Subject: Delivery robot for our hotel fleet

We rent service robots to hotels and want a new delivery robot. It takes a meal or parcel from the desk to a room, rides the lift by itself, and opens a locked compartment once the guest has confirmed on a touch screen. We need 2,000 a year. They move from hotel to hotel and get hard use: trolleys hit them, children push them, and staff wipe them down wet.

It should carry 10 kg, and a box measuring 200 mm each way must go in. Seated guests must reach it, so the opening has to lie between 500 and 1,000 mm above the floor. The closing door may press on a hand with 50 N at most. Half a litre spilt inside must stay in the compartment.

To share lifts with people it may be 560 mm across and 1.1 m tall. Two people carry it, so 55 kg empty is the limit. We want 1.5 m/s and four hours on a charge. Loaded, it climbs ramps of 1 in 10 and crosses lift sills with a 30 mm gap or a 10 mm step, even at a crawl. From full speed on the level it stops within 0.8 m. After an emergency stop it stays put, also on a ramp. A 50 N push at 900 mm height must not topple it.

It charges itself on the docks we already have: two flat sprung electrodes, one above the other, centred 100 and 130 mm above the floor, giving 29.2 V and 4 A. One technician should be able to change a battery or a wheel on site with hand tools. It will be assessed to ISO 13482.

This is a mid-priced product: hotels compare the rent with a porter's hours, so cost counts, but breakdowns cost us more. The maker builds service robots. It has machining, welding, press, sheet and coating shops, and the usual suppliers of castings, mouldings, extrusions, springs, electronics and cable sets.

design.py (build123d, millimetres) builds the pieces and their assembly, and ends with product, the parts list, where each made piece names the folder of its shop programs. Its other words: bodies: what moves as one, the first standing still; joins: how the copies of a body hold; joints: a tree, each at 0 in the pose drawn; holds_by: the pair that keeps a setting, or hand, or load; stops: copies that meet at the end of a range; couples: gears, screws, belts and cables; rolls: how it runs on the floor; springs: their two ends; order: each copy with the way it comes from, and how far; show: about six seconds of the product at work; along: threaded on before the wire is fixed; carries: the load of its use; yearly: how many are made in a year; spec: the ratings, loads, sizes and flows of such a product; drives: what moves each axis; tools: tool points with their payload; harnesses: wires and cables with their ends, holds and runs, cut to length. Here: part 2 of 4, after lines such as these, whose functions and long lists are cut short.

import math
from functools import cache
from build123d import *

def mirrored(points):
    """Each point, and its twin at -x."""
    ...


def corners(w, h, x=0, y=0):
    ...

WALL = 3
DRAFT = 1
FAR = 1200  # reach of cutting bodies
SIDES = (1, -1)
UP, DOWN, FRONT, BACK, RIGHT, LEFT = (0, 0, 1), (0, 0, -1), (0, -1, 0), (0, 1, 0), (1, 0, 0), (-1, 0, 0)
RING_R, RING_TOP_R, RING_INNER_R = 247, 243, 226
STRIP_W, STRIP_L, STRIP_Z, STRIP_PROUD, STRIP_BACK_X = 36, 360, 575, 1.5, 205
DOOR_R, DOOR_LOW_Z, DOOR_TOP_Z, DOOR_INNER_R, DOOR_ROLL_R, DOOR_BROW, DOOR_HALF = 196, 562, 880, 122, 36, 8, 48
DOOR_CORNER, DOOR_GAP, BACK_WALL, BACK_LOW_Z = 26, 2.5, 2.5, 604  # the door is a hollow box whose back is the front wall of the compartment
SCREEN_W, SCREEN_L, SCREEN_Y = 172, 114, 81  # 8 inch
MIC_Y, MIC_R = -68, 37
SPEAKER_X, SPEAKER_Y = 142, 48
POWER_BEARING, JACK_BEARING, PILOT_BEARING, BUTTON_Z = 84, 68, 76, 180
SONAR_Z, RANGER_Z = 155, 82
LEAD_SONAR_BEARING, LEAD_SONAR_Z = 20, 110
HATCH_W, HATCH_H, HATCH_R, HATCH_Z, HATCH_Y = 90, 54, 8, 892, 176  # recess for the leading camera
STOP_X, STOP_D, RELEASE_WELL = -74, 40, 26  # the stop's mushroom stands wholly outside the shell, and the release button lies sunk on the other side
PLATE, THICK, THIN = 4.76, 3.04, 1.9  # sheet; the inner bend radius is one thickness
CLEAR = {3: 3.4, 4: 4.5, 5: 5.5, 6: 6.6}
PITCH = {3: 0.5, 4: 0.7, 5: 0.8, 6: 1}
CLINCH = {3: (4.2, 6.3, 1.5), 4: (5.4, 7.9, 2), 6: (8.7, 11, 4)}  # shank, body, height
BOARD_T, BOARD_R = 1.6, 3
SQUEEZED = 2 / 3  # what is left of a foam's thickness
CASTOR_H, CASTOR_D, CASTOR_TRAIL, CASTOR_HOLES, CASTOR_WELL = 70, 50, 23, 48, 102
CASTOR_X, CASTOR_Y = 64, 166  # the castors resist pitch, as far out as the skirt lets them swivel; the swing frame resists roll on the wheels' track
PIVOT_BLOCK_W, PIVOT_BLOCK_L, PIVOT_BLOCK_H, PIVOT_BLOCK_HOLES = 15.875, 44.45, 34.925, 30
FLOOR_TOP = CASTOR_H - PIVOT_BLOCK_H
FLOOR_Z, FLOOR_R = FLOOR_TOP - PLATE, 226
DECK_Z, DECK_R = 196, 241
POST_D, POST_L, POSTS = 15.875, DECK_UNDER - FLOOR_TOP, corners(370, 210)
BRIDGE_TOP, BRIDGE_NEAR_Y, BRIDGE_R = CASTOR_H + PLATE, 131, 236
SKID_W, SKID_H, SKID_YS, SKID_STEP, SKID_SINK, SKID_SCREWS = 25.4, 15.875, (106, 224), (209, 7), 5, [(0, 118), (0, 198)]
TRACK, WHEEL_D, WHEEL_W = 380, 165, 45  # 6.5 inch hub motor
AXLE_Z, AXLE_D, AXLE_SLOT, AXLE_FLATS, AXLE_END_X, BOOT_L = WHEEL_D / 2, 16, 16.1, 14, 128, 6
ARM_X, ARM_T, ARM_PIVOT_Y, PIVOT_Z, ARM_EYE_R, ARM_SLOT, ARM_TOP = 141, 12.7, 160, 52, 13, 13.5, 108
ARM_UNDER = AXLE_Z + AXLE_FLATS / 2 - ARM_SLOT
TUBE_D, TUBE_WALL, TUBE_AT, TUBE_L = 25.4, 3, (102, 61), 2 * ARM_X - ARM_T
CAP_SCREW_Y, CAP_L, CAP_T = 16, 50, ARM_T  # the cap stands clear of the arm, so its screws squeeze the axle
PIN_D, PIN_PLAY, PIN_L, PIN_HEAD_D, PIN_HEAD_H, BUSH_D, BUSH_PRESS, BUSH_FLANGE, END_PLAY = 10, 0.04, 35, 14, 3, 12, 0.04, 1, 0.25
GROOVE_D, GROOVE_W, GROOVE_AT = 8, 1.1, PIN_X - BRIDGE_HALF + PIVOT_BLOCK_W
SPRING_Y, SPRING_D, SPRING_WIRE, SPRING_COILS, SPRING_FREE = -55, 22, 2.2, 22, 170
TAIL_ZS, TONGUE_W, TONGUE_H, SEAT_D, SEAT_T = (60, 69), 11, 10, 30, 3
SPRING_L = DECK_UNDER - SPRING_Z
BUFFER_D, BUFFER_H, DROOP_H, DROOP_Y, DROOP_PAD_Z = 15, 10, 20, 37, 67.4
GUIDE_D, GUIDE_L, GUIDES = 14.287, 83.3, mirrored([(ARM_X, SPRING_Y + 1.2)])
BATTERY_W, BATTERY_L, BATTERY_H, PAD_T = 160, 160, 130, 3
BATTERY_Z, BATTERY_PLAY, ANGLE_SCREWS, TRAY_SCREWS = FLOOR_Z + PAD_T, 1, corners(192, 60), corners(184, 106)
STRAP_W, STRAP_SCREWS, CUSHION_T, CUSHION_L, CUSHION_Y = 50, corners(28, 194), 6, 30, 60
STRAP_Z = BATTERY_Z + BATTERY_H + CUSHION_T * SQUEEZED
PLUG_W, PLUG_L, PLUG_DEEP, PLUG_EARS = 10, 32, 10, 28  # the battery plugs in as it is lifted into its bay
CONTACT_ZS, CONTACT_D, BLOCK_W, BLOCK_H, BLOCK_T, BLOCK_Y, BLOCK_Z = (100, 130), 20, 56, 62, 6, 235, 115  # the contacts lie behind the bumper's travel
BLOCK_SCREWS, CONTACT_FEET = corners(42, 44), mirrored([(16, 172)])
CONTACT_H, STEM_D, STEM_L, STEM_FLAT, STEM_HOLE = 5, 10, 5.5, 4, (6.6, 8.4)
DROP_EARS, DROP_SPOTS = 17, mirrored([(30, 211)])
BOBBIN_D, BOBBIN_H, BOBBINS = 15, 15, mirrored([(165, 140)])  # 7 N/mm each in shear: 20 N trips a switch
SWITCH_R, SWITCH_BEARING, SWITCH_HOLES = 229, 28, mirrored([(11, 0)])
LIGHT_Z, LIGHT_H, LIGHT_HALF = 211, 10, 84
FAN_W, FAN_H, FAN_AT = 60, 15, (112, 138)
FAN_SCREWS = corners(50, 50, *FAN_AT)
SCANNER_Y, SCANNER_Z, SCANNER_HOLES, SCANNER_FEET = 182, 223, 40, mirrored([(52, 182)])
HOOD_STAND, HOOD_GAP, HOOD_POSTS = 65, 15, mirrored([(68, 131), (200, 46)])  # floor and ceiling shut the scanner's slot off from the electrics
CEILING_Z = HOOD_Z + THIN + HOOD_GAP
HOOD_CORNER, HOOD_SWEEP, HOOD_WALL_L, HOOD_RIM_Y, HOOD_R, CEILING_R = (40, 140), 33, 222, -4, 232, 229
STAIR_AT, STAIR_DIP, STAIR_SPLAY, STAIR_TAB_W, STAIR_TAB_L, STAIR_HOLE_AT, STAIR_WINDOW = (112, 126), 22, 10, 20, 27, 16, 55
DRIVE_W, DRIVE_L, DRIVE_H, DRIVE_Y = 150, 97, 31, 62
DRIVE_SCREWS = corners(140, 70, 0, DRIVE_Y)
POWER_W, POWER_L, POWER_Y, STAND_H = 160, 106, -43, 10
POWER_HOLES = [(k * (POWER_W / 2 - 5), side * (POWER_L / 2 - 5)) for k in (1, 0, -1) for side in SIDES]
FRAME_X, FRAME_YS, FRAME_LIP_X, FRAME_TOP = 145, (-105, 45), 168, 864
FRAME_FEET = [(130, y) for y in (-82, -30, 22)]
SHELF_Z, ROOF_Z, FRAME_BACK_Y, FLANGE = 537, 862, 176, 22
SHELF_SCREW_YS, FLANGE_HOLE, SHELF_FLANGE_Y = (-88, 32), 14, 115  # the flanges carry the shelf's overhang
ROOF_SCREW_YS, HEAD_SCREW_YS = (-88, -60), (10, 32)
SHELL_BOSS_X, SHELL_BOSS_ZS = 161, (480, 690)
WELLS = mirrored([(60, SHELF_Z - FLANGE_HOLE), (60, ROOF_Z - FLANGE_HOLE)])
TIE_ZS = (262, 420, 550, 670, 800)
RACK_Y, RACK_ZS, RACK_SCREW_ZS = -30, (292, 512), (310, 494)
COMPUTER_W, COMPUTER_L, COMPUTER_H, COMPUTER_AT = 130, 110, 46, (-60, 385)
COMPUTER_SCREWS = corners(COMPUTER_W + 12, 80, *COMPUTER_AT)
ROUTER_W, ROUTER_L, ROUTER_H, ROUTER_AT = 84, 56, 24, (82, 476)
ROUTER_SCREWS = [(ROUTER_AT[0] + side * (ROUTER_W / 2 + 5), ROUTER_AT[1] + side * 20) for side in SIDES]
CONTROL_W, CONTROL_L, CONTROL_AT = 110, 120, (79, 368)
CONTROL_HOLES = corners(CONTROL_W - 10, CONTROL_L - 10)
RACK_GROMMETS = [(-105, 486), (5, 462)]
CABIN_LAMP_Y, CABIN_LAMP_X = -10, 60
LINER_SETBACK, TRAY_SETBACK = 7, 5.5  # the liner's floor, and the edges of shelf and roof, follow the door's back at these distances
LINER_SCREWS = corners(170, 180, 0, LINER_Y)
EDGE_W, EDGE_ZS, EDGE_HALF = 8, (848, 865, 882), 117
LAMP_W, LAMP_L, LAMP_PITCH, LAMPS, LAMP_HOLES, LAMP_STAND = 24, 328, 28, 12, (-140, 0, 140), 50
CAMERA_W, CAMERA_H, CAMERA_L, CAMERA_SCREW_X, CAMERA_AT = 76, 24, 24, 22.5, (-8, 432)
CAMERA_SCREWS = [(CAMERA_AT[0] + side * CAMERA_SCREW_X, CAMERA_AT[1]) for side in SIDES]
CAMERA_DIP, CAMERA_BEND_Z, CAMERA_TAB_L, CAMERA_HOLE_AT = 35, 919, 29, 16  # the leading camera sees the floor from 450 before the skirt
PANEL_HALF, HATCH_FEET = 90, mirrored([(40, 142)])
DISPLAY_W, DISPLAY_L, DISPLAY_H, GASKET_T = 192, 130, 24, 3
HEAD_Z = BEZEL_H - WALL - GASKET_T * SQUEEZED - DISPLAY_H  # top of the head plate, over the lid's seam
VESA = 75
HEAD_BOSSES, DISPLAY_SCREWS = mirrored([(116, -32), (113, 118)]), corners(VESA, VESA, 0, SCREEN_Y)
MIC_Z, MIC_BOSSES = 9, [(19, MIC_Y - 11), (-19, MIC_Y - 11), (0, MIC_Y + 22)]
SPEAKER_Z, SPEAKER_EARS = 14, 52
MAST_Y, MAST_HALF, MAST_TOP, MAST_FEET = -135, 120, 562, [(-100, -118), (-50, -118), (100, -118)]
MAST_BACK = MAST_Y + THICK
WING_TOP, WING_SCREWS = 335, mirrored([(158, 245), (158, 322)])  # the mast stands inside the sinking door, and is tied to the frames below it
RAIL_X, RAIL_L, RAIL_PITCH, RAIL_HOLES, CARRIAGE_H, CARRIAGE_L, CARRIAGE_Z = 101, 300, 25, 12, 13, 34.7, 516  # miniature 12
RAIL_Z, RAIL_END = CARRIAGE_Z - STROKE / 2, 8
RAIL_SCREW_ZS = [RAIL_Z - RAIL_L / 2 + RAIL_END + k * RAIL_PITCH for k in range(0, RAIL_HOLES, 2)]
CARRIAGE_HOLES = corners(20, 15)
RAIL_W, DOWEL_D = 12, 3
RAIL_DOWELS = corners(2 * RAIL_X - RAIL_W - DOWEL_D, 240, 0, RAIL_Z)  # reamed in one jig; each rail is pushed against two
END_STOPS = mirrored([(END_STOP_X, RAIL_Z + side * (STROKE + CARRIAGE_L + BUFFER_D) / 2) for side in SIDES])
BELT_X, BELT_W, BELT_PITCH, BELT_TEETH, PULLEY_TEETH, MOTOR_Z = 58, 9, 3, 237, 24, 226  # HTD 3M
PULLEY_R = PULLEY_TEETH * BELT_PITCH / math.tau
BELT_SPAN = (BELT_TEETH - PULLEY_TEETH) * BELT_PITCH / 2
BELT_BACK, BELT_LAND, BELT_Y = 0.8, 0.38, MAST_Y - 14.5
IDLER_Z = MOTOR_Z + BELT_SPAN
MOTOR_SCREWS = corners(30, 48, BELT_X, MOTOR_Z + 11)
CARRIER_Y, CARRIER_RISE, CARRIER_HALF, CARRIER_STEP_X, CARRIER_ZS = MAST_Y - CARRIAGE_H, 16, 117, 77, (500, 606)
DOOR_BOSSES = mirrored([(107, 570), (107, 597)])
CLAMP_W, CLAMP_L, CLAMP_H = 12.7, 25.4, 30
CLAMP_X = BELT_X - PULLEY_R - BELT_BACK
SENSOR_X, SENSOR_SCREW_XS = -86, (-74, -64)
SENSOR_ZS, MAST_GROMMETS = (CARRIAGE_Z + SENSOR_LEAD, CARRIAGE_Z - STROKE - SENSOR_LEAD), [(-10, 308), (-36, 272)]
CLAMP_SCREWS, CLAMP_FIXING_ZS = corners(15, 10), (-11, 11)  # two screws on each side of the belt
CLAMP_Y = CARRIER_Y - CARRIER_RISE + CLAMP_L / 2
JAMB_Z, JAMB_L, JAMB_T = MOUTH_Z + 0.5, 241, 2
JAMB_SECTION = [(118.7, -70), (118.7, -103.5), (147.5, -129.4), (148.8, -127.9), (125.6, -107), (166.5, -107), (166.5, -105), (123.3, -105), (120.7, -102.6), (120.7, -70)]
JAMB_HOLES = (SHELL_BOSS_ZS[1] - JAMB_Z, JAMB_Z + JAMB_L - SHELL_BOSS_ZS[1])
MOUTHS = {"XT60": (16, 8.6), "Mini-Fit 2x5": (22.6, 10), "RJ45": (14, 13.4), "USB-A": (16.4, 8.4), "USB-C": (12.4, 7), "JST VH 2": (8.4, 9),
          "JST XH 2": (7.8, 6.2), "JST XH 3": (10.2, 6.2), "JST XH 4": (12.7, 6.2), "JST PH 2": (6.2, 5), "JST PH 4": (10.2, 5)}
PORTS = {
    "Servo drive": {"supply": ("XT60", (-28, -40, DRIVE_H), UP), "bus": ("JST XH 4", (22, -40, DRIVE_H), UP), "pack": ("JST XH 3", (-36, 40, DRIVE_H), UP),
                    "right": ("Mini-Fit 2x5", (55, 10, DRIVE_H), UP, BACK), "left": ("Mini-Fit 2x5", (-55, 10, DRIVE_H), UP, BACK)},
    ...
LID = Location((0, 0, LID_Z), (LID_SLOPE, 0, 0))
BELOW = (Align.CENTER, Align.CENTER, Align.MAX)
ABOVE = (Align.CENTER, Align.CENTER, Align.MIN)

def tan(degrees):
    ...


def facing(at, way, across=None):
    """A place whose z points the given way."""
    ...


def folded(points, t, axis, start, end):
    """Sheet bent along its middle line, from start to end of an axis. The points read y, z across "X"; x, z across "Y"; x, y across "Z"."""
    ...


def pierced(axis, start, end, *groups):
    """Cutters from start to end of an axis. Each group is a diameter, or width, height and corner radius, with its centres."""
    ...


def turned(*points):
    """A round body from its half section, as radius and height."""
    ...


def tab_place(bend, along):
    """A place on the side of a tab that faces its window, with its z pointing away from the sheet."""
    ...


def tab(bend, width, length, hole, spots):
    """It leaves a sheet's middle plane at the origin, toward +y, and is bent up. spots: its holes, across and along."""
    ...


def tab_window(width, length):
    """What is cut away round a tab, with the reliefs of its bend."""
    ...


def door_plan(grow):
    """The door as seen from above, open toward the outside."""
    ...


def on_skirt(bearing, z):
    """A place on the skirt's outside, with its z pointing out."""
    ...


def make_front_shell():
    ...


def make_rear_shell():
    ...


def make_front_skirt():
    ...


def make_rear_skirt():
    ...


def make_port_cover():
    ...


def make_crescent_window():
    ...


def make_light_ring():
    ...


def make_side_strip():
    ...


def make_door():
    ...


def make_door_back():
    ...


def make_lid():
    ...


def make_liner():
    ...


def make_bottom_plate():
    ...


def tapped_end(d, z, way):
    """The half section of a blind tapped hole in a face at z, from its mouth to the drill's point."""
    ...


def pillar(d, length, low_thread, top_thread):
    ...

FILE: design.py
def make_deck_post():
    return pillar(POST_D, POST_L, 6, 6)


def make_spring_guide():
    return pillar(GUIDE_D, GUIDE_L, 4, 6)


def make_pivot_pin():
    r, head = (PIN_D - PIN_PLAY) / 2, PIN_HEAD_D / 2
    return turned((0, -PIN_HEAD_H), (head, -PIN_HEAD_H), (head, 0), (r, 0), (r, GROOVE_AT), (GROOVE_D / 2, GROOVE_AT), (GROOVE_D / 2, GROOVE_AT + GROOVE_W),
                  (r, GROOVE_AT + GROOVE_W), (r, PIN_L - 1), (r - 1, PIN_L), (0, PIN_L))


def make_spring():
    """The room that its coils take"""
    with BuildPart() as coil:
        Cylinder(SPRING_D / 2, SPRING_L, align=ABOVE)
        Cylinder(SPRING_D / 2 - SPRING_WIRE, SPRING_L, align=ABOVE, mode=Mode.SUBTRACT)
    return coil.part


def pivot_bore(d, width):
    """A reamed bore along x, with a lead-in at each end."""
    r, half = d / 2, width / 2
    return facing((0, 0, 0), RIGHT) * turned((0, -half), (r + 0.5, -half), (r, 0.5 - half), (r, half - 0.5), (r + 0.5, half), (0, half))


def swing_arm_blank():
    """From the eye it rises over the axle's cap, and drops again to the tongue that the spring stands on."""
    cap, seat, tongue, (tail, shoulder) = CAP_L / 2 + 2, SEAT_D / 2 + 2, TONGUE_W / 2, TAIL_ZS
    (tube_y, tube_z), land = TUBE_AT, TUBE_D / 2 + 5
    under = [(ARM_PIVOT_Y, PIVOT_Z - ARM_EYE_R), (tube_y - 10, tube_z - land), (DROOP_Y + 11, DROOP_PAD_Z), (cap, DROOP_PAD_Z), (cap, ARM_UNDER), (-cap, ARM_UNDER),
             (-cap, tail), (SPRING_Y - seat, tail)]
    over = [(SPRING_Y - seat, shoulder), (SPRING_Y - tongue, shoulder), (SPRING_Y - tongue, shoulder + TONGUE_H), (SPRING_Y + tongue, shoulder + TONGUE_H),
            (SPRING_Y + tongue, shoulder), (SPRING_Y + seat, shoulder), (SPRING_Y + seat, ARM_TOP - 10), (-cap, ARM_TOP), (cap, ARM_TOP), (ARM_PIVOT_Y, PIVOT_Z + ARM_EYE_R)]
    with BuildPart() as blank:
        with BuildSketch(Plane.YZ) as outline:
            with BuildLine():
                Polyline(*under, *over)
                ThreePointArc(over[-1], (ARM_PIVOT_Y + ARM_EYE_R, PIVOT_Z), under[0])
            make_face()
            fillet([outline.vertices().sort_by_distance(corner)[0] for corner in ((cap, ARM_UNDER), (-cap, ARM_UNDER), (SPRING_Y + seat, shoulder))], 1.5)
            with Locations(TUBE_AT):  # vents the tube, and takes the welding jig's pin
                Circle(6.5, mode=Mode.SUBTRACT)
        extrude(amount=ARM_T / 2, both=True)
    return blank.part


def make_swing_arm():
    with BuildPart() as arm:
        add(swing_arm_blank())
        with Locations((0, 0, ARM_UNDER)):  # the axle's flats lie between this slot's floor and the cap
            Box(ARM_T, AXLE_SLOT, ARM_SLOT, align=ABOVE, mode=Mode.SUBTRACT)
        with Locations(*[(0, side * CAP_SCREW_Y, ARM_UNDER) for side in SIDES]):
            add(turned((0, 0), *tapped_end(6, 0, 1)), mode=Mode.SUBTRACT)
        add(Pos(0, ARM_PIVOT_Y, PIVOT_Z) * pivot_bore(BUSH_D, ARM_T), mode=Mode.SUBTRACT)
    return arm.part


def make_torque_tube():
    """Fillet-welded between the arms: both wheels rise together, and the outer one takes the springs' whole force when the tower is pushed aside."""
    with BuildPart() as tube:
        Cylinder(TUBE_D / 2, TUBE_L)
        Cylinder(TUBE_D / 2 - TUBE_WALL, TUBE_L, mode=Mode.SUBTRACT)
    return tube.part


def axle_cap_blank():
    with BuildPart() as blank:
        with BuildSketch():
            RectangleRounded(25, CAP_L, 4)
        extrude(amount=CAP_T)
    return blank.part


def make_axle_cap():
    with BuildPart() as cap:
        add(axle_cap_blank())
        with GridLocations(1, 2 * CAP_SCREW_Y, 1, 2):
            Hole(CLEAR[6] / 2)
    return cap.part


def make_pivot_block():
    """Two carry each castor bridge; the leading pair also takes the pivot pins."""
    with BuildPart() as block:
        Box(PIVOT_BLOCK_W, PIVOT_BLOCK_L, PIVOT_BLOCK_H, align=ABOVE)
        add(pierced("Z", 0, PIVOT_BLOCK_H, (CLEAR[6], [(0, side * PIVOT_BLOCK_HOLES / 2) for side in SIDES])), mode=Mode.SUBTRACT)
        add(Pos(0, 0, PIVOT_Z - FLOOR_TOP) * pivot_bore(PIN_D, PIVOT_BLOCK_W), mode=Mode.SUBTRACT)
    return block.part


def make_battery_angle():
    x, z = (BATTERY_W + THIN) / 2 + BATTERY_PLAY, FLOOR_TOP + THIN / 2
    with BuildPart() as angle:
        add(folded([(x, z + 24), (x, z), (x + 24, z)], THIN, "Y", -45, 45))
        add(pierced("Z", FLOOR_Z, z + THIN, (CLEAR[4], ANGLE_SCREWS[:2])), mode=Mode.SUBTRACT)
    return angle.part


def make_battery_pad():
    with BuildPart() as pad:
        with BuildSketch():
            RectangleRounded(STRAP_W, BATTERY_L - 10, 5)
        extrude(amount=PAD_T)
    return pad.part


def make_battery_cushion():
    with BuildPart() as cushion:
        with BuildSketch():
            RectangleRounded(STRAP_W, CUSHION_L, 5)
        extrude(amount=CUSHION_T)
    return cushion.part


def make_battery_tray():
    with BuildPart() as hatch:
        with BuildSketch(Plane.XY.offset(FLOOR_Z - THICK)):
            RectangleRounded(BATTERY_W + 20, BATTERY_L + 10, 8)
            RectangleRounded(*[2 * (v + 9) for v in TRAY_SCREWS[0]], 8)
            with Locations(*TRAY_SCREWS):
                Circle(CLEAR[4] / 2, mode=Mode.SUBTRACT)
        extrude(amount=THICK)
    return hatch.part


def make_skid():
    """It catches the robot when a push rocks it over its castors. The step in its top leaves room for the front skirt's middle lug."""
    (near, far), (step, sunk), low = SKID_YS, SKID_STEP, FLOOR_Z - SKID_H
    with BuildPart() as skid:
        with BuildSketch(Plane.YZ) as side:
            Polygon((near, low), (far, low), (far, FLOOR_Z - sunk), (step, FLOOR_Z - sunk), (step, FLOOR_Z), (near, FLOOR_Z), align=None)
            fillet(side.vertices().group_by(Axis.Y)[0], 5)
        extrude(amount=SKID_W / 2, both=True)
        add(pierced("Z", low, FLOOR_Z, (CLEAR[6], SKID_SCREWS)), mode=Mode.SUBTRACT)
        add(pierced("Z", low, low + SKID_SINK, (12, SKID_SCREWS)), mode=Mode.SUBTRACT)
    return skid.part


def make_battery_strap():
    y, foot, top = (BATTERY_L + THIN) / 2 + BATTERY_PLAY, FLOOR_TOP + THIN / 2, STRAP_Z + THIN / 2
    with BuildPart() as strap:
        add(folded([(-y - 24, foot), (-y, foot), (-y, top), (y, top), (y, foot), (y + 24, foot)], THIN, "X", -STRAP_W / 2, STRAP_W / 2))
        add(pierced("Z", FLOOR_TOP, top + THIN, (CLEAR[4], STRAP_SCREWS), (3, [(0, side * PLUG_EARS) for side in SIDES]), ((PLUG_W + 3, PLUG_L + 3, 2), [(0, 0)])), mode=Mode.SUBTRACT)
    return strap.part


def make_contact_bracket():
    y, foot = BLOCK_Y - THICK / 2, BRIDGE_TOP + THICK / 2
    with BuildPart() as bracket:
        add(folded([(CONTACT_FEET[0][1] - 10, foot), (y, foot), (y, BLOCK_Z + BLOCK_H / 2 + 2)], THICK, "X", -BLOCK_W / 2, BLOCK_W / 2))
        add(pierced("Z", BRIDGE_TOP, foot + THICK, (CLEAR[4], CONTACT_FEET)), mode=Mode.SUBTRACT)
        add(pierced("Y", y - THICK, BLOCK_Y, ((28, 54, 6), [(0, BLOCK_Z)]), (CLINCH[4][0], [(x, BLOCK_Z + z) for x, z in BLOCK_SCREWS])), mode=Mode.SUBTRACT)
    return bracket.part


def make_contact_block():
    with BuildSketch() as keyed:
        Circle(STEM_D / 2 + 0.15)
        split(bisect_by=Plane.YZ.offset(STEM_FLAT + 0.15), keep=Keep.BOTTOM)
    with BuildPart() as block:
        with BuildSketch():
            RectangleRounded(BLOCK_W, BLOCK_H, 6)
            with Locations(*[(0, z - BLOCK_Z) for z in CONTACT_ZS]):
                add(keyed.sketch, mode=Mode.SUBTRACT)
        extrude(amount=BLOCK_T)
        add(pierced("Z", 0, BLOCK_T, (CLEAR[4], BLOCK_SCREWS)), mode=Mode.SUBTRACT)
    return block.part


def make_charging_contact():
    """A button whose stem lies in the block, kept from turning by a flat; a screw from behind holds it and its ring terminal."""
    r, core = CONTACT_D / 2, (4 - PITCH[4]) / 2
    thread, drilled = (depth - STEM_L for depth in STEM_HOLE)
    with BuildPart() as contact:
        add(turned((2, -STEM_L), (STEM_D / 2 - 0.5, -STEM_L), (STEM_D / 2, 0.5 - STEM_L), (STEM_D / 2, 0), (r, 0), (r, CONTACT_H - 1.5), (r - 1.5, CONTACT_H), (0, CONTACT_H),
                   (0, drilled + core / tan(59)), (core, drilled), (core, thread), (2, thread)))
        with Locations((STEM_FLAT + STEM_D / 2, 0)):
            Box(STEM_D, STEM_D, STEM_L, align=BELOW, mode=Mode.SUBTRACT)
    return contact.part


def make_scanner_mount():
    x, foot, top = 37, DECK_Z + THIN / 2, SCANNER_Z - THIN / 2
    with BuildPart() as mount:
        add(folded([(-x - 24, foot), (-x, foot), (-x, top), (x, top), (x, foot), (x + 24, foot)], THIN, "Y", SCANNER_Y - 26, SCANNER_Y + 26))
        add(pierced("Z", DECK_Z, SCANNER_Z, (CLEAR[3], SCANNER_FEET + corners(SCANNER_HOLES, SCANNER_HOLES, 0, SCANNER_Y))), mode=Mode.SUBTRACT)
    return mount.part


def hood_plan(rim_r, setback, hole_d):
    """Between the shell and the walls that run from behind the scanner to the ends of the slot."""
    corner = Vector(HOOD_CORNER) + Vector(tan(HOOD_SWEEP / 2), 1) * setback
    half = [(corner.X, corner.Y), (RING_R, corner.Y - (RING_R - corner.X) * tan(HOOD_SWEEP)), (RING_R, RING_R)]
    with BuildSketch() as plan:
        Polygon(*half, *[(-x, y) for x, y in half[::-1]], align=None)
        with Locations((0, HOOD_RIM_Y)):
            Circle(rim_r, mode=Mode.INTERSECT)
        with Locations((0, SCANNER_Y)):
            Circle(hole_d / 2, mode=Mode.SUBTRACT)
        with Locations(*HOOD_POSTS):
            Circle(CLEAR[3] / 2, mode=Mode.SUBTRACT)
    return plan.sketch.face()


def make_scanner_floor():
    wall = [(0, THIN + HOOD_GAP - 0.3), (0, THIN / 2), (4, THIN / 2)]
    x, y = HOOD_CORNER
    with BuildPart() as floor:
        extrude(hood_plan(HOOD_R, 3.5, 47), THIN, dir=UP)
        add(Pos(0, y) * folded(wall, THIN, "X", 6 - x, x - 6))
        for side in SIDES:
            add(Location((side * x, y), -side * HOOD_SWEEP) * folded(wall, THIN, "X", *sorted((side * 6, side * HOOD_WALL_L))))
    return floor.part


def stair_tabs():
    return [Location((side * STAIR_AT[0], STAIR_AT[1], THIN / 2), -side * STAIR_SPLAY) for side in SIDES]


def make_scanner_ceiling():
    with BuildPart() as ceiling:
        extrude(hood_plan(CEILING_R, -THIN / 2, 44), THIN, dir=UP)
        for place in stair_tabs():
            add(place * tab_window(STAIR_TAB_W, STAIR_WINDOW), mode=Mode.SUBTRACT)
            add(place * tab(90 - STAIR_DIP, STAIR_TAB_W, STAIR_TAB_L, 12.2, [(0, STAIR_HOLE_AT)]))
    return ceiling.part


# ==== Tower frame

def make_right_frame():
    x, front, back = FRAME_X + THIN / 2, FRAME_YS[0] + THIN / 2, FRAME_YS[1] - THIN / 2
    with BuildPart() as frame:
        add(folded([(FRAME_LIP_X, front), (x, front), (x, back), (FRAME_LIP_X, back)], THIN, "Z", DECK_Z + 8, FRAME_TOP))
        add(folded([(x - 25, DECK_Z + THIN / 2), (x, DECK_Z + THIN / 2), (x, DECK_Z + 20)], THIN, "Y", front + 6, back - 6))
        add(pierced("Z", DECK_Z, DECK_Z + THIN, (CLEAR[6], FRAME_FEET)), mode=Mode.SUBTRACT)
        add(pierced("X", x - 30, x + THIN, ((20, 24, 3), [(SPRING_Y, DECK_Z)]), ((50, 90, 10), [(-56, z) for z in (620, 750)]),
                    (CLEAR[3], [(0, STRIP_Z + z) for z in LAMP_HOLES]),
                    (CLEAR[4], [(y, SHELF_Z - FLANGE_HOLE) for y in SHELF_SCREW_YS] + [(y, ROOF_Z - FLANGE_HOLE) for y in ROOF_SCREW_YS + HEAD_SCREW_YS]
                     + [(RACK_Y - FLANGE_HOLE, z) for z in RACK_SCREW_ZS])), mode=Mode.SUBTRACT)
        add(pierced("Y", FRAME_YS[0], front + THIN, (CLEAR[4], [(SHELL_BOSS_X, z) for z in SHELL_BOSS_ZS]), (CLINCH[4][0], WING_SCREWS[:2])), mode=Mode.SUBTRACT)
        add(pierced("Y", back - THIN, FRAME_YS[1], ((24, 12, 5), [(FRAME_LIP_X - 1, z) for z in SHELL_BOSS_ZS]),  # a driver reaches the shell's screws through these
                    ((3, 7, 1), [(FRAME_LIP_X - 12, z) for z in TIE_ZS])), mode=Mode.SUBTRACT)
    return frame.part


def make_left_frame():
    with BuildPart() as frame:
        mirror(make_right_frame(), Plane.YZ)
    return frame.part


def tray(top, screw_ys, flange_end):
    """Shelf and roof: a plate between the frames with its sides and back folded down. Its front edge follows the door."""
    x, y, z, low = FRAME_X - THIN / 2, FRAME_BACK_Y - THIN / 2, top - THIN / 2, top - FLANGE
    with BuildPart() as plate:
        with BuildSketch(Plane.XY.offset(top - THIN)) as outline:
            half = [(x - 4, -DOOR_R), (x - 4, y - 48), (x - 50, y - 4)]
            Polygon(*half, *[(-u, v) for u, v in half[::-1]], align=None)
            fillet([v for v in outline.vertices() if v.Y > 0], 20)
            add(door_plan(TRAY_SETBACK), mode=Mode.SUBTRACT)
            fillet(outline.vertices().group_by(Axis.Y)[0], 2)
        extrude(amount=THIN)
        for side in SIDES:
            add(folded([(side * x, low), (side * x, z), (side * (x - 10), z)], THIN, "Y", FRAME_YS[0] + 7, flange_end))
        add(folded([(y, low), (y, z), (y - 10, z)], THIN, "X", -72, 72))
        add(pierced("X", -FRAME_X, FRAME_X, (CLINCH[4][0], [(v, top - FLANGE_HOLE) for v in screw_ys])), mode=Mode.SUBTRACT)
        add(pierced("Y", y - THIN, FRAME_BACK_Y, (CLINCH[4][0], WELLS)), mode=Mode.SUBTRACT)
    return plate.part


def make_shelf():
    with BuildPart() as shelf:
        add(tray(SHELF_Z, SHELF_SCREW_YS, SHELF_FLANGE_Y))
        add(pierced("Z", SHELF_Z - THIN, SHELF_Z, (CLINCH[4][0], LINER_SCREWS)), mode=Mode.SUBTRACT)
    return shelf.part


def make_roof():
    with BuildPart() as roof:
        add(tray(ROOF_Z, ROOF_SCREW_YS + HEAD_SCREW_YS, FRAME_YS[1] - 3))
        add(pierced("Z", ROOF_Z - THIN, ROOF_Z, (CLINCH[4][0], HATCH_FEET), (CLINCH[3][0], mirrored([(CABIN_LAMP_X, CABIN_LAMP_Y)])),
                    ((100, 10, 3), [(0, CABIN_LAMP_Y)])), mode=Mode.SUBTRACT)
    return roof.part


def control_screws():
    return [(CONTROL_AT[0] + x, CONTROL_AT[1] + z) for x, z in CONTROL_HOLES]


def make_rack():
    x, y = FRAME_X - THIN / 2, RACK_Y - THIN / 2
    with BuildPart() as rack:
        add(folded([(-x, RACK_Y - FLANGE), (-x, y), (x, y), (x, RACK_Y - FLANGE)], THIN, "Z", *RACK_ZS))
        add(pierced("X", -FRAME_X, FRAME_X, (CLINCH[4][0], [(RACK_Y - FLANGE_HOLE, z) for z in RACK_SCREW_ZS])), mode=Mode.SUBTRACT)
        add(pierced("Y", y - THIN, RACK_Y, (CLINCH[3][0], COMPUTER_SCREWS + ROUTER_SCREWS + control_screws()), (30, RACK_GROMMETS)), mode=Mode.SUBTRACT)
    return rack.part


def camera_tab():
    return facing((0, HATCH_Y - THIN / 2, CAMERA_BEND_Z), FRONT, LEFT)


def make_button_panel():
    y, foot = HATCH_Y - THIN / 2, ROOF_Z + THIN / 2
    with BuildPart() as panel:
        add(folded([(HATCH_FEET[0][1] - 10, foot), (y, foot), (y, CAMERA_BEND_Z + 11)], THIN, "X", -PANEL_HALF, PANEL_HALF))
        add(pierced("Z", ROOF_Z, foot + THIN, (CLEAR[4], HATCH_FEET)), mode=Mode.SUBTRACT)
        add(pierced("Y", y - THIN, HATCH_Y, (22.3, [(STOP_X, HATCH_Z)]), (16.2, [(-STOP_X, HATCH_Z)])), mode=Mode.SUBTRACT)
        add(camera_tab() * tab_window(CAMERA_W - 2, CAMERA_TAB_L + 7), mode=Mode.SUBTRACT)
        add(camera_tab() * tab(CAMERA_DIP, CAMERA_W - 2, CAMERA_TAB_L, CLEAR[3], mirrored([(CAMERA_SCREW_X, CAMERA_HOLE_AT)])))
    return panel.part


def make_head_plate():
    """In the lid's frame: it carries display and lid, and its legs go down outside the frames."""
    x, z = FRAME_X + 1.5 * THIN, HEAD_Z - THIN / 2
    holes = [Plane(LID).to_local_coords(Vector(0, y, ROOF_Z - FLANGE_HOLE)) for y in HEAD_SCREW_YS]
    front, waist, back, low = -50, -14, 30, -66
    with BuildPart() as plate:
        add(folded([(-x, low), (-x, z), (x, z), (x, low)], THIN, "Y", front, back))
        add(pierced("X", -FAR / 2, FAR / 2, ((100, 100, 6), [(waist + 50, low + 72)])), mode=Mode.SUBTRACT)
        with BuildSketch(Plane.XY.offset(HEAD_Z - THIN)):
            with Locations((0, 52)):
                RectangleRounded(242, 160, 8)
        extrude(amount=THIN)
        add(pierced("Z", z - THIN, HEAD_Z, ((120, 80, 10), [(0, front - 2)]), ((40, 84, 6), mirrored([(72, SCREEN_Y - 4)])), (3.9, HEAD_BOSSES), (CLEAR[4], DISPLAY_SCREWS)),
            mode=Mode.SUBTRACT)
        add(pierced("X", -FAR / 2, FAR / 2, (CLEAR[4], [(p.Y, p.Z) for p in holes])), mode=Mode.SUBTRACT)
    return plate.part


def make_display_gasket():
    with BuildPart() as gasket:
        with BuildSketch():
            RectangleRounded(DISPLAY_W - 2, DISPLAY_L - 2, 4)
            RectangleRounded(SCREEN_W + 1, SCREEN_L + 1, 2, mode=Mode.SUBTRACT)
        extrude(amount=GASKET_T)
    return gasket.part


def make_jamb():
    """Its foot lies on the frame, its lip laps the liner's side, and its fin runs beside the door out to the shell."""
    with BuildPart() as jamb:
        with BuildSketch():
            Polygon(*JAMB_SECTION, align=None)
        extrude(amount=JAMB_L)
        add(pierced("Y", FRAME_YS[0] - JAMB_T, FRAME_YS[0], (CLEAR[4], [(SHELL_BOSS_X, z) for z in JAMB_HOLES])), mode=Mode.SUBTRACT)
    return jamb.part


# ==== Door drive

def make_door_mast():
    x, y, foot, wing = MAST_HALF - THICK / 2, MAST_Y + THICK / 2, DECK_Z + THICK / 2, FRAME_YS[0] - THICK / 2
    half = [(x, y), (x, wing), (FRAME_LIP_X - 1, wing)]
    with BuildPart() as mast:
        add(folded([(-u, v) for u, v in half[::-1]] + half, THICK, "Z", DECK_Z + 30, SHELF_Z - 10))
        add(pierced("X", -FAR / 2, FAR / 2, ((100, 400, 3), [(y + 66, WING_TOP + 200)])), mode=Mode.SUBTRACT)
        add(folded([(y + 26, foot), (y, foot), (y, MAST_TOP)], THICK, "X", 7 - x, x - 7))
        add(pierced("Z", DECK_Z, foot + THICK, (CLEAR[6], MAST_FEET)), mode=Mode.SUBTRACT)
        add(pierced("Y", wing - THICK, FRAME_YS[0], (CLEAR[4], WING_SCREWS)), mode=Mode.SUBTRACT)
        add(pierced("Y", MAST_Y, MAST_BACK, (3, mirrored([(RAIL_X, z) for z in RAIL_SCREW_ZS]) + [(u, z) for u in SENSOR_SCREW_XS for z in SENSOR_ZS]),
                    (DOWEL_D, RAIL_DOWELS), (CLINCH[4][0], END_STOPS), (CLEAR[4], MOTOR_SCREWS), (CLEAR[3], CAMERA_SCREWS),
                    (14, [(BELT_X, MOTOR_Z)]), ((CLEAR[5], 12, 2.5), [(BELT_X, IDLER_Z)]),  # the slot tightens the belt
                    (20, MAST_GROMMETS)), mode=Mode.SUBTRACT)
    return mast.part


def carriage_screws():
    return mirrored([(RAIL_X + x, CARRIAGE_Z + z) for x, z in CARRIAGE_HOLES])


def clamp_fixings():
    return [(CLAMP_X - CLAMP_W / 2, CARRIAGE_Z + z) for z in CLAMP_FIXING_ZS]


def make_door_carrier():
    y = CARRIER_Y - THIN / 2
    half = [(CARRIER_STEP_X, y - CARRIER_RISE), (CARRIER_STEP_X, y), (CARRIER_HALF, y)]
    with BuildPart() as carrier:
        add(folded([(-u, v) for u, v in half[::-1]] + half, THIN, "Z", *CARRIER_ZS))
        add(pierced("Y", y - 2 * CARRIER_RISE, CARRIER_Y, (CLEAR[3], carriage_screws() + clamp_fixings()), (3.9, DOOR_BOSSES)), mode=Mode.SUBTRACT)
    return carrier.part


def make_belt_block():
    with BuildPart() as block:
        Box(CLAMP_W, CLAMP_L, CLAMP_H)
        with Locations(*[facing((CLAMP_W / 2, BELT_Y + y - CLAMP_Y, z), LEFT) for y, z in CLAMP_SCREWS], *[facing((0, -CLAMP_L / 2, z), BACK) for z in CLAMP_FIXING_ZS]):
            add(turned((0, 0), *tapped_end(3, 0, 1)), mode=Mode.SUBTRACT)
    return block.part


# ==== Boards

def bare_board(w, l, holes):
    with BuildPart() as board:
        with BuildSketch():
            RectangleRounded(w, l, BOARD_R)
            with Locations(*holes):
                Circle(1.6, mode=Mode.SUBTRACT)
        extrude(amount=BOARD_T)
    return board.part


def make_power_board():
    return bare_board(POWER_W, POWER_L, POWER_HOLES)


def make_control_board():
    return bare_board(CONTROL_W, CONTROL_L, CONTROL_HOLES)


def make_lamp_board():
    return bare_board(LAMP_W, LAMP_L, [(0, y) for y in LAMP_HOLES])


# ==== Standard parts

def socket_screw(d, length, head_d, head_h, top_d, key):
    with BuildPart() as screw:
        add(turned((0, -length), (d / 2, -length), (d / 2, 0), (head_d / 2, 0), (head_d / 2, head_h - (head_d - top_d) * 0.45), (top_d / 2, head_h), (0, head_h)))
        with BuildSketch(Plane.XY.offset(head_h)):
            RegularPolygon(key / 2, 6, major_radius=False)
        extrude(amount=-0.6 * head_h, mode=Mode.SUBTRACT)
    return screw.part


def make_button_screw(d, length):  # ISO 7380
    head_d, key = {3: (5.7, 2), 4: (7.6, 2.5), 5: (9.5, 3), 6: (10.5, 4)}[d]
    return socket_screw(d, length, head_d, 0.55 * d, d, key)


def make_cap_screw(d, length):  # ISO 4762
    head_d, key = {3: (5.5, 2.5), 6: (10, 5)}[d]
    return socket_screw(d, length, head_d, d, head_d - 0.6, key)


def make_tapping_screw(d, length):
    r, h = 0.95 * d, 0.83 * d
    with BuildPart() as screw:
        add(turned((0, -length), (0.1 * d, -length), (d / 2, 0.8 * d - length), (d / 2, 0), (r, 0), (r, 0.58 * h), (0.66 * r, h), (0, h)))
        with BuildSketch(Plane.XY.offset(h)):
            Rectangle(d, 0.2 * d)
            Rectangle(0.2 * d, d)
        extrude(amount=-h / 2, mode=Mode.SUBTRACT)
    return screw.part


def sleeve(bore, *steps):
    """A tube whose outside goes in steps, each a diameter from one height to another."""
    return turned((bore / 2, steps[0][1]), *[(d / 2, z) for d, low, high in steps for z in (low, high)], (bore / 2, steps[-1][2]))


def make_nut(d, flats, h):
    with BuildPart() as nut:
        with BuildSketch():
            RegularPolygon(flats / 2, 6, major_radius=False)
            Circle(d / 2, mode=Mode.SUBTRACT)
        extrude(amount=h)
    return nut.part


def make_idler_nut():  # DIN 6923 M5; its locking serration is left off
    with BuildPart() as nut:
        add(make_nut(5, 8, 5))
        add(turned((2.5, 0), (5.9, 0), (5.9, 1), (3.9, 1.8), (2.5, 1.8)))
    return nut.part


def make_clinch_nut(d):
    shank, body, h = CLINCH[d]
    return sleeve(d, (shank, -0.9, 0), (body, 0, h))


def make_standoff(length):  # M3, male below and female above
    with BuildPart() as standoff:
        with BuildSketch():
            RegularPolygon(2.75, 6, major_radius=False)
        extrude(amount=length)
        Cylinder(1.5, 6, align=BELOW)
        with Locations((0, 0, length)):
            Cylinder(1.5, 7, align=BELOW, mode=Mode.SUBTRACT)
    return standoff.part


def make_set_screw():
    with BuildPart() as screw:
        Cylinder(2, 5, align=BELOW)
        with BuildSketch():
            RegularPolygon(1, 6, major_radius=False)
        extrude(amount=-2, mode=Mode.SUBTRACT)
    return screw.part


def make_e_clip():
    with BuildPart() as clip:
        with BuildSketch():
            Circle(8)
            Circle(GROOVE_D / 2, mode=Mode.SUBTRACT)
            with Locations((0, -6)):
                Rectangle(6.8, 12, mode=Mode.SUBTRACT)
        extrude(amount=1)
    return clip.part


def make_grommet(hole, bore, panel, lip=3):
    return sleeve(bore, (hole + 2 * lip, -panel - 2, -panel), (hole, -panel, 0), (hole + 6, 0, 2))


def make_tie_mount():
    with BuildPart() as mount:
        Box(19, 19, 1.5, align=ABOVE)
        Box(8, 6, 4.5, align=ABOVE)
        with Locations((0, 0, 1.5)):
            Box(4.4, 6, 1.6, align=ABOVE, mode=Mode.SUBTRACT)
    return mount.part


def make_buffer(d, h, thread):
    return sleeve(0, (thread, -10, 0), (d, 0, h))


def make_bobbin():
    with BuildPart() as bobbin:
        Cylinder(BOBBIN_D / 2, BOBBIN_H, align=ABOVE)
        with Locations((0, 0, 0), (0, 0, BOBBIN_H)):
            Cylinder(2, 12, mode=Mode.SUBTRACT)
    return bobbin.part


# ==== Bought units

def make_castor_plate():
    with BuildPart() as plate:
        with BuildSketch():
            RectangleRounded(60, 60, 5)
            with GridLocations(CASTOR_HOLES, CASTOR_HOLES, 2, 2):
                Circle(3.1, mode=Mode.SUBTRACT)
        extrude(amount=-2)
        add(turned((0, -2), (14.4, -2), (18.4, -5.9), (4, -5.9), (4, -12.1), (5.8, -12.1), (3.6, -14), (0, -14)))  # upper race and king pin
    return plate.part


def make_castor_fork():
    axle = CASTOR_D / 2 - CASTOR_H
    with BuildPart() as fork:
        add(folded([(-13.5, -60), (-13.5, -11), (13.5, -11), (13.5, -60)], 2, "X", -40, 40))
        with BuildSketch(Plane.XZ) as cheek:
            Polygon((20, -5), (-20, -5), (-CASTOR_TRAIL - 10, axle - 8), (6 - CASTOR_TRAIL, axle - 8), (20, -18), align=None)
            fillet(cheek.vertices().group_by(Axis.Y)[0], 7)
        extrude(amount=20, both=True, mode=Mode.INTERSECT)
        add(turned((0, -10), (20, -10), (18.4, -6), (0, -6)))  # lower race
        Cylinder(4.1, 30, mode=Mode.SUBTRACT)
        add(facing((-CASTOR_TRAIL, 0, axle), (0, 1, 0)) * sleeve(0, (10, -18, -14.5), (6, -14.5, 14.5), (10, 14.5, 18)))
    return fork.part


def make_castor_wheel():
    with BuildPart() as wheel:
        with Locations(facing((-CASTOR_TRAIL, 0, CASTOR_D / 2 - CASTOR_H), (0, 1, 0))):
            Cylinder(CASTOR_D / 2, 20)
            fillet(wheel.edges().filter_by(GeomType.CIRCLE), 3)
            Cylinder(7.4, 24.6)
            Cylinder(3.1, 30, mode=Mode.SUBTRACT)
    return wheel.part


def make_hub_stator():
    """The lead's relief boot, axle, both ball bearings and the wound stack; z runs outward from the wheel's middle."""
    end = AXLE_END_X - TRACK / 2
    with BuildPart() as stator:
        add(sleeve(0, (10, end - BOOT_L, end), (AXLE_D, end, -31), (20, -31, -26), (42, -26, -16), (30, -16, -13), (110, -13, 13), (30, 13, 15), (35, 15, 23)))
        with Locations(*[(0, side * (AXLE_FLATS / 2 + 2), end) for side in SIDES]):
            Box(AXLE_D, 4, -31 - end, align=ABOVE, mode=Mode.SUBTRACT)
        with PolarLocations(45, 27):
            Box(22, 3, 26, mode=Mode.SUBTRACT)
    return stator.part


def make_hub_rotor():
    with BuildPart() as rotor:  # magnet ring and both side covers
        add(turned((10.5, -28), (26, -28), (52, -22), (66, -22), (66, 22), (52, 22), (24, 26), (0, 26), (0, 23.1), (17.55, 23.1), (17.55, 16), (21, 16), (23, 21), (55.5, 17),
                   (55.5, -17), (27, -23), (25, -17), (21.05, -17), (21.05, -26.1), (10.5, -26.1)))
        with Locations((0, 0, 22), (0, 0, -22)):
            with PolarLocations(59, 6):
                Cylinder(3.5, 3)
    return rotor.part


def make_tyre():
    with BuildPart() as tyre:
        with BuildSketch(Plane.XZ) as section:
            with Locations(((66 + WHEEL_D / 2) / 2, 0)):
                Rectangle(WHEEL_D / 2 - 66, WHEEL_W)
            fillet(section.vertices().group_by(Axis.X)[-1], 8)
            with Locations(*[(WHEEL_D / 2, side * 7) for side in SIDES]):
                Rectangle(4, 2.5, mode=Mode.SUBTRACT)
        revolve(axis=Axis.Z)
    return tyre.part


def case(w, l, h, corner=3, ears=(), ear_t=2):
    """A unit's case standing on z = 0, with ears for its screws."""
    with BuildPart() as unit:
        with BuildSketch():
            RectangleRounded(w, l, corner)
        extrude(amount=h)
        if ears:
            with BuildSketch():
                for x, y in ears:
                    with Locations((x - math.copysign(4, x), y)):
                        SlotCenterToCenter(8, 9)
                    with Locations((x, y)):
                        Circle(CLEAR[3] / 2, mode=Mode.SUBTRACT)
            extrude(amount=ear_t)
    return unit.part

def sockets(name):
    """Only their mouths are sunk"""
    return [facing(*place) * Pos(-MOUTHS[kind][0] / 2, -MOUTHS[kind][1] / 2, -2) * Solid.make_box(*MOUTHS[kind], 2) for kind, *place in PORTS[name].values()]


def make_battery():
    with BuildPart() as pack:
        add(case(BATTERY_W, BATTERY_L, BATTERY_H, 6))
        fillet(pack.faces().sort_by(Axis.Z)[-1].edges(), 3)
        add(pierced("Z", BATTERY_H - PLUG_DEEP - 2, BATTERY_H, ((PLUG_W + 0.4, PLUG_L + 0.4, 2), [(0, 0)])), mode=Mode.SUBTRACT)
    return pack.part


def make_battery_plug():
    """Its nose floats in the case and finds the pack's socket by its chamfer."""
    with BuildPart() as plug:
        with BuildSketch():
            RectangleRounded(PLUG_W, PLUG_L, 2)
        extrude(amount=-THIN - CUSHION_T * SQUEEZED - PLUG_DEEP)
        chamfer(plug.faces().sort_by(Axis.Z)[0].edges(), 1.5)
        add(case(42, 20, 16, 2, mirrored([(PLUG_EARS, 0)])), rotation=(0, 0, 90))
    return plug.part


def make_bumper_switch():
    """Case and sprung plunger are drawn as one"""
    with BuildPart() as switch:
        add(Pos(0, 3) * case(28, 16, 10, 2))
        add(facing((0, 11, 5), BACK) * sleeve(0, (4, 0, 4.3)))
        add(pierced("Z", 0, 10, (3.2, SWITCH_HOLES)), mode=Mode.SUBTRACT)
    return switch.part


def make_servo_drive():
    with BuildPart() as drive:
        add(case(DRIVE_W - 22, DRIVE_L, DRIVE_H, 2, [(x, y - DRIVE_Y) for x, y in DRIVE_SCREWS], 3))
        with Locations((0, 0, DRIVE_H)):
            with GridLocations(8, 1, 12, 1):
                Box(3, 60, 2, mode=Mode.SUBTRACT)
        add(sockets("Servo drive"), mode=Mode.SUBTRACT)
    return drive.part


def make_computer():
    with BuildPart() as computer:
        add(case(COMPUTER_W, COMPUTER_L, COMPUTER_H, 3, corners(COMPUTER_W + 12, 80)))
        with Locations((0, 0, COMPUTER_H)):
            with GridLocations(8, 1, 15, 1):
                Box(5, COMPUTER_L, 18, mode=Mode.SUBTRACT)
        add(sockets("Computer"), mode=Mode.SUBTRACT)
    return computer.part


def make_router():
    with BuildPart() as router:
        add(case(ROUTER_W, ROUTER_L, ROUTER_H, 3, [(x - ROUTER_AT[0], ROUTER_AT[1] - z) for x, z in ROUTER_SCREWS]))
        with Locations(*[(x, -14, ROUTER_H) for x in (-28, 0, 28)]):  # aerials: 4G, Wi-Fi and the lift's radio
            Cone(4.5, 3.5, 55, align=ABOVE)
        add(sockets("Router"), mode=Mode.SUBTRACT)
    return router.part


def make_scanner():
    with BuildPart() as scanner:
        add(case(50, 50, 35, 4))
        add(turned((0, 35), (23, 35), (20.5, 62), (21, 62), (20, 70), (0, 70)))
        add(pierced("Z", 0, 6, (3, corners(SCANNER_HOLES, SCANNER_HOLES))), mode=Mode.SUBTRACT)
        add(sockets("Scanner"), mode=Mode.SUBTRACT)
    return scanner.part


def make_depth_camera():
    with BuildPart() as camera:
        with BuildSketch():
            RectangleRounded(CAMERA_W, CAMERA_H, 6)
        extrude(amount=-CAMERA_L)
        with BuildSketch():
            RectangleRounded(CAMERA_W - 21, 17, 4)
        extrude(amount=2.5)
        add(pierced("Z", 1.5, 3, (9, mirrored([(20, 0)])), (6, mirrored([(6, 0)]))), mode=Mode.SUBTRACT)
        add(pierced("Z", -CAMERA_L, 8 - CAMERA_L, (3, mirrored([(CAMERA_SCREW_X, 0)]))), mode=Mode.SUBTRACT)
        add(sockets("Depth camera"), mode=Mode.SUBTRACT)
    return camera.part


def make_fan():
    with BuildPart() as fan:
        add(case(FAN_W, FAN_W, FAN_H, 4))
        add(pierced("Z", 0, FAN_H, (FAN_W - 3, [(0, 0)]), (CLEAR[3], [(x - FAN_AT[0], y - FAN_AT[1]) for x, y in FAN_SCREWS])), mode=Mode.SUBTRACT)
        Cylinder(13, FAN_H - 1, align=ABOVE)
        with PolarLocations(21, 4, 45):
            Box(18, 3, 2, align=ABOVE)
        with Locations((0, 0, 8.5)):
            with PolarLocations(19, 7):
                Box(16, 13, 1, rotation=(40, 0, 0))
    return fan.part


def make_display():
    with BuildPart() as display:
        add(case(DISPLAY_W, DISPLAY_L, DISPLAY_H, 5))
        add(pierced("Z", 0, 8, (4, corners(VESA, VESA))), mode=Mode.SUBTRACT)
        add(sockets("Display"), mode=Mode.SUBTRACT)
    return display.part


def make_speaker():
    with BuildPart() as speaker:
        add(case(90, 34, 8, 5, mirrored([(SPEAKER_EARS, 0)])))
        extrude(speaker.faces().sort_by(Axis.Z)[-1], -20)
        with BuildSketch(Plane.XY.offset(8)):
            SlotOverall(76, 26)
        extrude(amount=-3, taper=50, mode=Mode.SUBTRACT)
    return speaker.part


def make_microphone_array():
    with BuildPart() as array:
        Cylinder(MIC_R + 5, BOARD_T, align=BELOW)
        Box(20, 12, 7, align=BELOW)
        add(pierced("Z", -BOARD_T, 0, (3.2, [(x, y - MIC_Y) for x, y in MIC_BOSSES])), mode=Mode.SUBTRACT)
        Cylinder(3, 6, align=ABOVE)
        with PolarLocations(MIC_R, 6, 30):
            Cylinder(3, 6, align=ABOVE)
    return array.part


def make_light_strip():
    low, high = LIGHT_Z - LIGHT_H / 2, LIGHT_Z + LIGHT_H / 2
    r, lean = RING_INNER_R + WALL - 0.15, LIGHT_H / 2 * tan(DRAFT)
    with BuildPart() as strip:
        with BuildSketch(Plane.XZ.rotated((0, 0, -90 - LIGHT_HALF))):
            Polygon((r - lean, low), (r + 2, low), (r + 2, high), (r + lean, high), align=None)
        revolve(axis=Axis.Z, revolution_arc=2 * LIGHT_HALF)
    return strip.part


def make_panel_part(d, deep, face_d, sunk):
    """A button, socket, lamp or sensor in a threaded barrel; its rim lies on the panel at z = 0."""
    r = d / 2
    return turned((0, -deep), (r - 1, -deep), (r - 1, -9), (r, -9), (r, 0), (r + 1.2, 0), (r + 0.6, 1.5), (face_d / 2, 1.5), (face_d / 2, 1.5 - sunk), (0, 1.5 - sunk))


def make_stop_body():
    return turned((0, -38), (10.4, -38), (10.4, -12), (11, -12), (11, 0), (STOP_D / 2, 0), (STOP_D / 2, 20), (12.05, 20), (12.05, 4), (0, 4))


def make_stop_head():
    with BuildPart() as head:
        add(sleeve(0, (24, 8, 29), (STOP_D, 29, 44)))
        fillet(head.faces().sort_by(Axis.Z)[-1].edges(), 5)
    return head.part


def rail_section(length, play):
    w, waist = RAIL_W / 2 + play, RAIL_W / 2 - 1 + play
    half = [(w, -play), (w, 3.6), (waist, 4.6), (waist, 5.4), (w, 6.4), (w, 8 + play)]
    with BuildPart() as bar:
        with BuildSketch(Plane.XZ):
            Polygon(*half, *[(-x, z) for x, z in half[::-1]], align=None)
        extrude(amount=length / 2, both=True)
    return bar.part


def make_rail():
    with BuildPart() as rail:
        add(rail_section(RAIL_L, 0))
        with Locations(*[(0, RAIL_SCREW_ZS[0] - RAIL_Z + k * RAIL_PITCH, 8) for k in range(RAIL_HOLES)]):
            CounterBoreHole(1.75, 3, 4.5)
    return rail.part


def make_carriage():
    with BuildPart() as carriage:
        with Locations((0, 0, 3)):
            Box(27, 21.7, CARRIAGE_H - 3, align=ABOVE)
            Box(26, CARRIAGE_L, CARRIAGE_H - 3.5, align=ABOVE)
        add(rail_section(CARRIAGE_L, 0.1), mode=Mode.SUBTRACT)
        add(pierced("Z", CARRIAGE_H - 3.6, CARRIAGE_H, (3, CARRIAGE_HOLES)), mode=Mode.SUBTRACT)
    return carriage.part


def make_door_motor():
    """Worm gearbox with its face on z = 0 and the motor toward +y."""
    with BuildPart() as motor:
        with BuildSketch():
            with Locations((0, 11)):
                RectangleRounded(40, 58, 3)
        extrude(amount=-33)
        Cylinder(6.5, 1, align=ABOVE)
        add(facing((0, 40, -16.5), (0, 1, 0)) * sleeve(0, (31.5, 0, 52), (28, 52, 64)))  # with the encoder's cap
        add(pierced("Z", -6, 0, (4, [(x - BELT_X, z - MOTOR_Z) for x, z in MOTOR_SCREWS])), mode=Mode.SUBTRACT)
        add(sleeve(0, (8.1, -30.1, -22.1), (28.2, -22.1, -11.9), (8.1, -11.9, 1)), mode=Mode.SUBTRACT)
    return motor.part


def make_door_motor_shaft():
    with BuildPart() as shaft:  # with the worm wheel
        add(sleeve(0, (8, -30, -22), (28, -22, -12), (8, -12, 15)))
        with Locations((-4, 0, 3)):
            Box(2, 8, 12, align=ABOVE, mode=Mode.SUBTRACT)
    return shaft.part


def toothed_wheel():
    with BuildPart() as wheel:
        with BuildSketch():
            Circle(PULLEY_R - BELT_LAND)
            with PolarLocations(PULLEY_R - BELT_LAND, PULLEY_TEETH):
                RectangleRounded(2.56, 2, 0.6, mode=Mode.SUBTRACT)
        extrude(amount=5.15, both=True)
        with Locations((0, 0, 5.75), (0, 0, -5.75)):
            Cylinder(13, 1.2)
    return wheel.part


def make_drive_pulley():
    with BuildPart() as pulley:
        add(toothed_wheel())
        add(sleeve(0, (16, -13.85, -6)))
        Cylinder(4, 40, mode=Mode.SUBTRACT)
        add(pierced("X", -9, 0, (4, [(0, -10)])), mode=Mode.SUBTRACT)
    return pulley.part


def make_idler_pulley():
    with BuildPart() as pulley:
        add(toothed_wheel())
        add(sleeve(0, (8.6, -7, -5.05), (12.1, -5.05, 5.05), (8.6, 5.05, 7)), mode=Mode.SUBTRACT)
    return pulley.part


def make_belt():
    """Round a pulley at the origin and one at +y."""
    r, straight, round_half = PULLEY_R - BELT_LAND, (BELT_TEETH - PULLEY_TEETH) / 2, PULLEY_TEETH / 2

    def tooth(k):
        far, k = divmod(k, BELT_TEETH / 2)
        place = Pos(0, min(k, straight) * BELT_PITCH) * Rot(0, 0, 180 * max(k - straight, 0) / round_half) * Pos(r, 0)
        return Pos(0, far * BELT_SPAN) * Rot(0, 0, 180 * far) * place

    teeth = [(tooth(k) * Pos(corner)).position for k in range(BELT_TEETH) for corner in ((0, -0.9), (-1.15, -0.5), (-1.15, 0.5), (0, 0.9))]
    with BuildPart() as belt:
        with BuildSketch():
            with Locations((0, BELT_SPAN / 2)):
                SlotCenterToCenter(BELT_SPAN, 2 * (PULLEY_R + BELT_BACK), rotation=90)
            add(Face(Wire.make_polygon(teeth)), mode=Mode.SUBTRACT)
        extrude(amount=BELT_W / 2, both=True)
    return belt.part


def make_belt_plate():
    """The ribbed plate that holds the belt against the block; z = 0 lies on the tips of the belt's teeth."""
    with BuildPart() as plate:
        Box(22, 22, 3, align=ABOVE)
        add(pierced("Z", 0, 3, (CLEAR[3], CLAMP_SCREWS)), mode=Mode.SUBTRACT)
        with Locations((0, (MOTOR_Z - CARRIAGE_Z) % BELT_PITCH)):
            with GridLocations(1, BELT_PITCH, 1, 6):
                Box(BELT_W, 1.2, 1.15, align=BELOW)
    return plate.part


def make_door_sensor():
    """Its sensing face, at x = 0, looks at the side of the left carriage."""
    with BuildPart() as sensor:
        Box(27, 12, 9, align=(Align.MIN, Align.CENTER, Align.MIN))
        add(pierced("Z", 0, 9, (3.2, [(x - SENSOR_X, 0) for x in SENSOR_SCREW_XS])), mode=Mode.SUBTRACT)
    return sensor.part


def make_safety_edge():
    """A rubber profile pushed on the roof's edge: the switching chamber hangs below it, and a lip shuts the gap up to the lid."""
    low, clip, top = EDGE_ZS
    with BuildPart() as edge:
        for start, end, width, half in ((low, ROOF_Z, EDGE_W, EDGE_HALF), (ROOF_Z, clip, EDGE_W, FRAME_X - 3), (clip, top, 1.5, FRAME_X - 3)):
            with BuildSketch(Plane.XY.offset(start)):
                add(door_plan(DOOR_GAP + width))
                add(door_plan(DOOR_GAP), mode=Mode.SUBTRACT)
                Rectangle(2 * half, 2 * DOOR_R, mode=Mode.INTERSECT)
            extrude(amount=end - start)
        with BuildSketch(Plane.XY.offset(ROOF_Z - THIN)):
            Circle(DOOR_R)
            add(door_plan(TRAY_SETBACK), mode=Mode.SUBTRACT)
        extrude(amount=THIN, mode=Mode.SUBTRACT)
    return edge.part


# ==== Places

HOME, ABOUT = Location(), Rot(0, 0, 180)


def copies(piece, places):
    return [place * piece for place in places]


def level(points, z, way=UP):
    return [facing((*tuple(p)[:2], z), way) for p in points]


def upright(points, y, way):
    return [facing((x, y, z), way) for x, z in points]


def flanks(points, x, way=1):
    """On the right and then on the left, facing out, or with -1 in."""
    return [facing((side * x, y, z), (side * way, 0, 0)) for side in SIDES for y, z in points]


def twice(places):
    """As given, and again turned half round."""
    return places + [ABOUT * place for place in places]


def in_lid(places):
    return [LID * place for place in places]


def behind(place, flats, h):
    """A nut whose corners bear on the skirt's hollow inside."""
    return place * Pos(0, 0, -WALL - flats ** 2 / (6 * RING_R) - h)


ARMS = [Pos(side * ARM_X, 0, 0) for side in SIDES]
HUBS = flanks([(0, AXLE_Z)], TRACK / 2)
CASTOR_PLACES = [Location((x, y, CASTOR_H), 90) for y in (CASTOR_Y, -CASTOR_Y) for x in (CASTOR_X, -CASTOR_X)]
BATTERY, SERVO_DRIVE, SCANNER, FAN = Pos(0, 0, BATTERY_Z), Pos(0, DRIVE_Y, DECK_Z), Pos(0, SCANNER_Y, SCANNER_Z), Pos(*FAN_AT, DECK_Z)
COMPUTER, ROUTER = upright([COMPUTER_AT, ROUTER_AT], RACK_Y, BACK)
CAMERAS = [*upright([CAMERA_AT], MAST_Y - CAMERA_L, FRONT), camera_tab() * tab_place(CAMERA_DIP, CAMERA_HOLE_AT) * Pos(0, 0, CAMERA_L)]
STAIR_SENSORS = [Pos(0, 0, CEILING_Z) * place * tab_place(90 - STAIR_DIP, STAIR_HOLE_AT) for place in stair_tabs()]
BATTERY_PLUG = Pos(0, 0, STRAP_Z + THIN)
DROP_SENSORS, DOOR_SENSORS = [ABOUT * place for place in level(DROP_SPOTS, BRIDGE_TOP)], upright([(SENSOR_X, z) for z in SENSOR_ZS], MAST_Y, FRONT)
DISPLAY, MICROPHONES, CABIN_LAMP = LID * Pos(0, SCREEN_Y, HEAD_Z), LID * Pos(0, MIC_Y, MIC_Z), Pos(0, CABIN_LAMP_Y, ROOF_Z)
SPEAKERS = in_lid([Location((side * SPEAKER_X, SPEAKER_Y, SPEAKER_Z - 2), 90) for side in SIDES])
PIVOT = [(ARM_PIVOT_Y, PIVOT_Z)]
LAMP_SCREWS = [(0, STRIP_Z + z) for z in LAMP_HOLES]
SHELF_SCREWS = [(y, SHELF_Z - FLANGE_HOLE) for y in SHELF_SCREW_YS]
ROOF_SCREWS, HEAD_SCREWS = ([(y, ROOF_Z - FLANGE_HOLE) for y in ys] for ys in (ROOF_SCREW_YS, HEAD_SCREW_YS))
RACK_SCREWS = [(RACK_Y - FLANGE_HOLE, z) for z in RACK_SCREW_ZS]
MOTOR, PULLEY, IDLER = (facing((BELT_X, y, z), FRONT) for y, z in ((MAST_BACK, MOTOR_Z), (BELT_Y, MOTOR_Z), (BELT_Y, IDLER_Z)))
POWER_BUTTON, JACK, PILOT_LAMP = (on_skirt(bearing, BUTTON_Z) for bearing in (POWER_BEARING, JACK_BEARING, PILOT_BEARING))
SONAR, RANGER = on_skirt(0, SONAR_Z), on_skirt(0, RANGER_Z)
SONARS = [SONAR] + [on_skirt(180 - side * LEAD_SONAR_BEARING, LEAD_SONAR_Z) for side in SIDES]
STOP, RELEASE = upright(mirrored([(STOP_X, HATCH_Z)]), HATCH_Y, BACK)
JAMBS = [Pos(0, 0, JAMB_Z), Location((0, 0, JAMB_Z + JAMB_L), (0, 180, 0))]


if __name__ == "__main__":
    assembly = Compound(children=[
        HOME * make_front_shell(),  # Front shell-1
        HOME * make_rear_shell(),  # Rear shell-1
        HOME * make_front_skirt(),  # Front skirt-1
        ABOUT * make_rear_skirt(),  # Rear skirt-1
        LID * make_lid(),  # Lid-1
        HOME * make_door(),  # Door-1
        HOME * make_door_back(),  # Door back-1
        *copies(make_light_ring(), twice([HOME])),  # Light ring
        *copies(make_side_strip(), twice([HOME])),  # Side strip
        HOME * make_crescent_window(),  # Crescent window-1
        HOME * make_port_cover(),  # Port cover-1
        HOME * make_liner(),  # Liner-1
        *copies(make_jamb(), JAMBS),  # Jamb
        HOME * make_bottom_plate(),  # Bottom plate-1
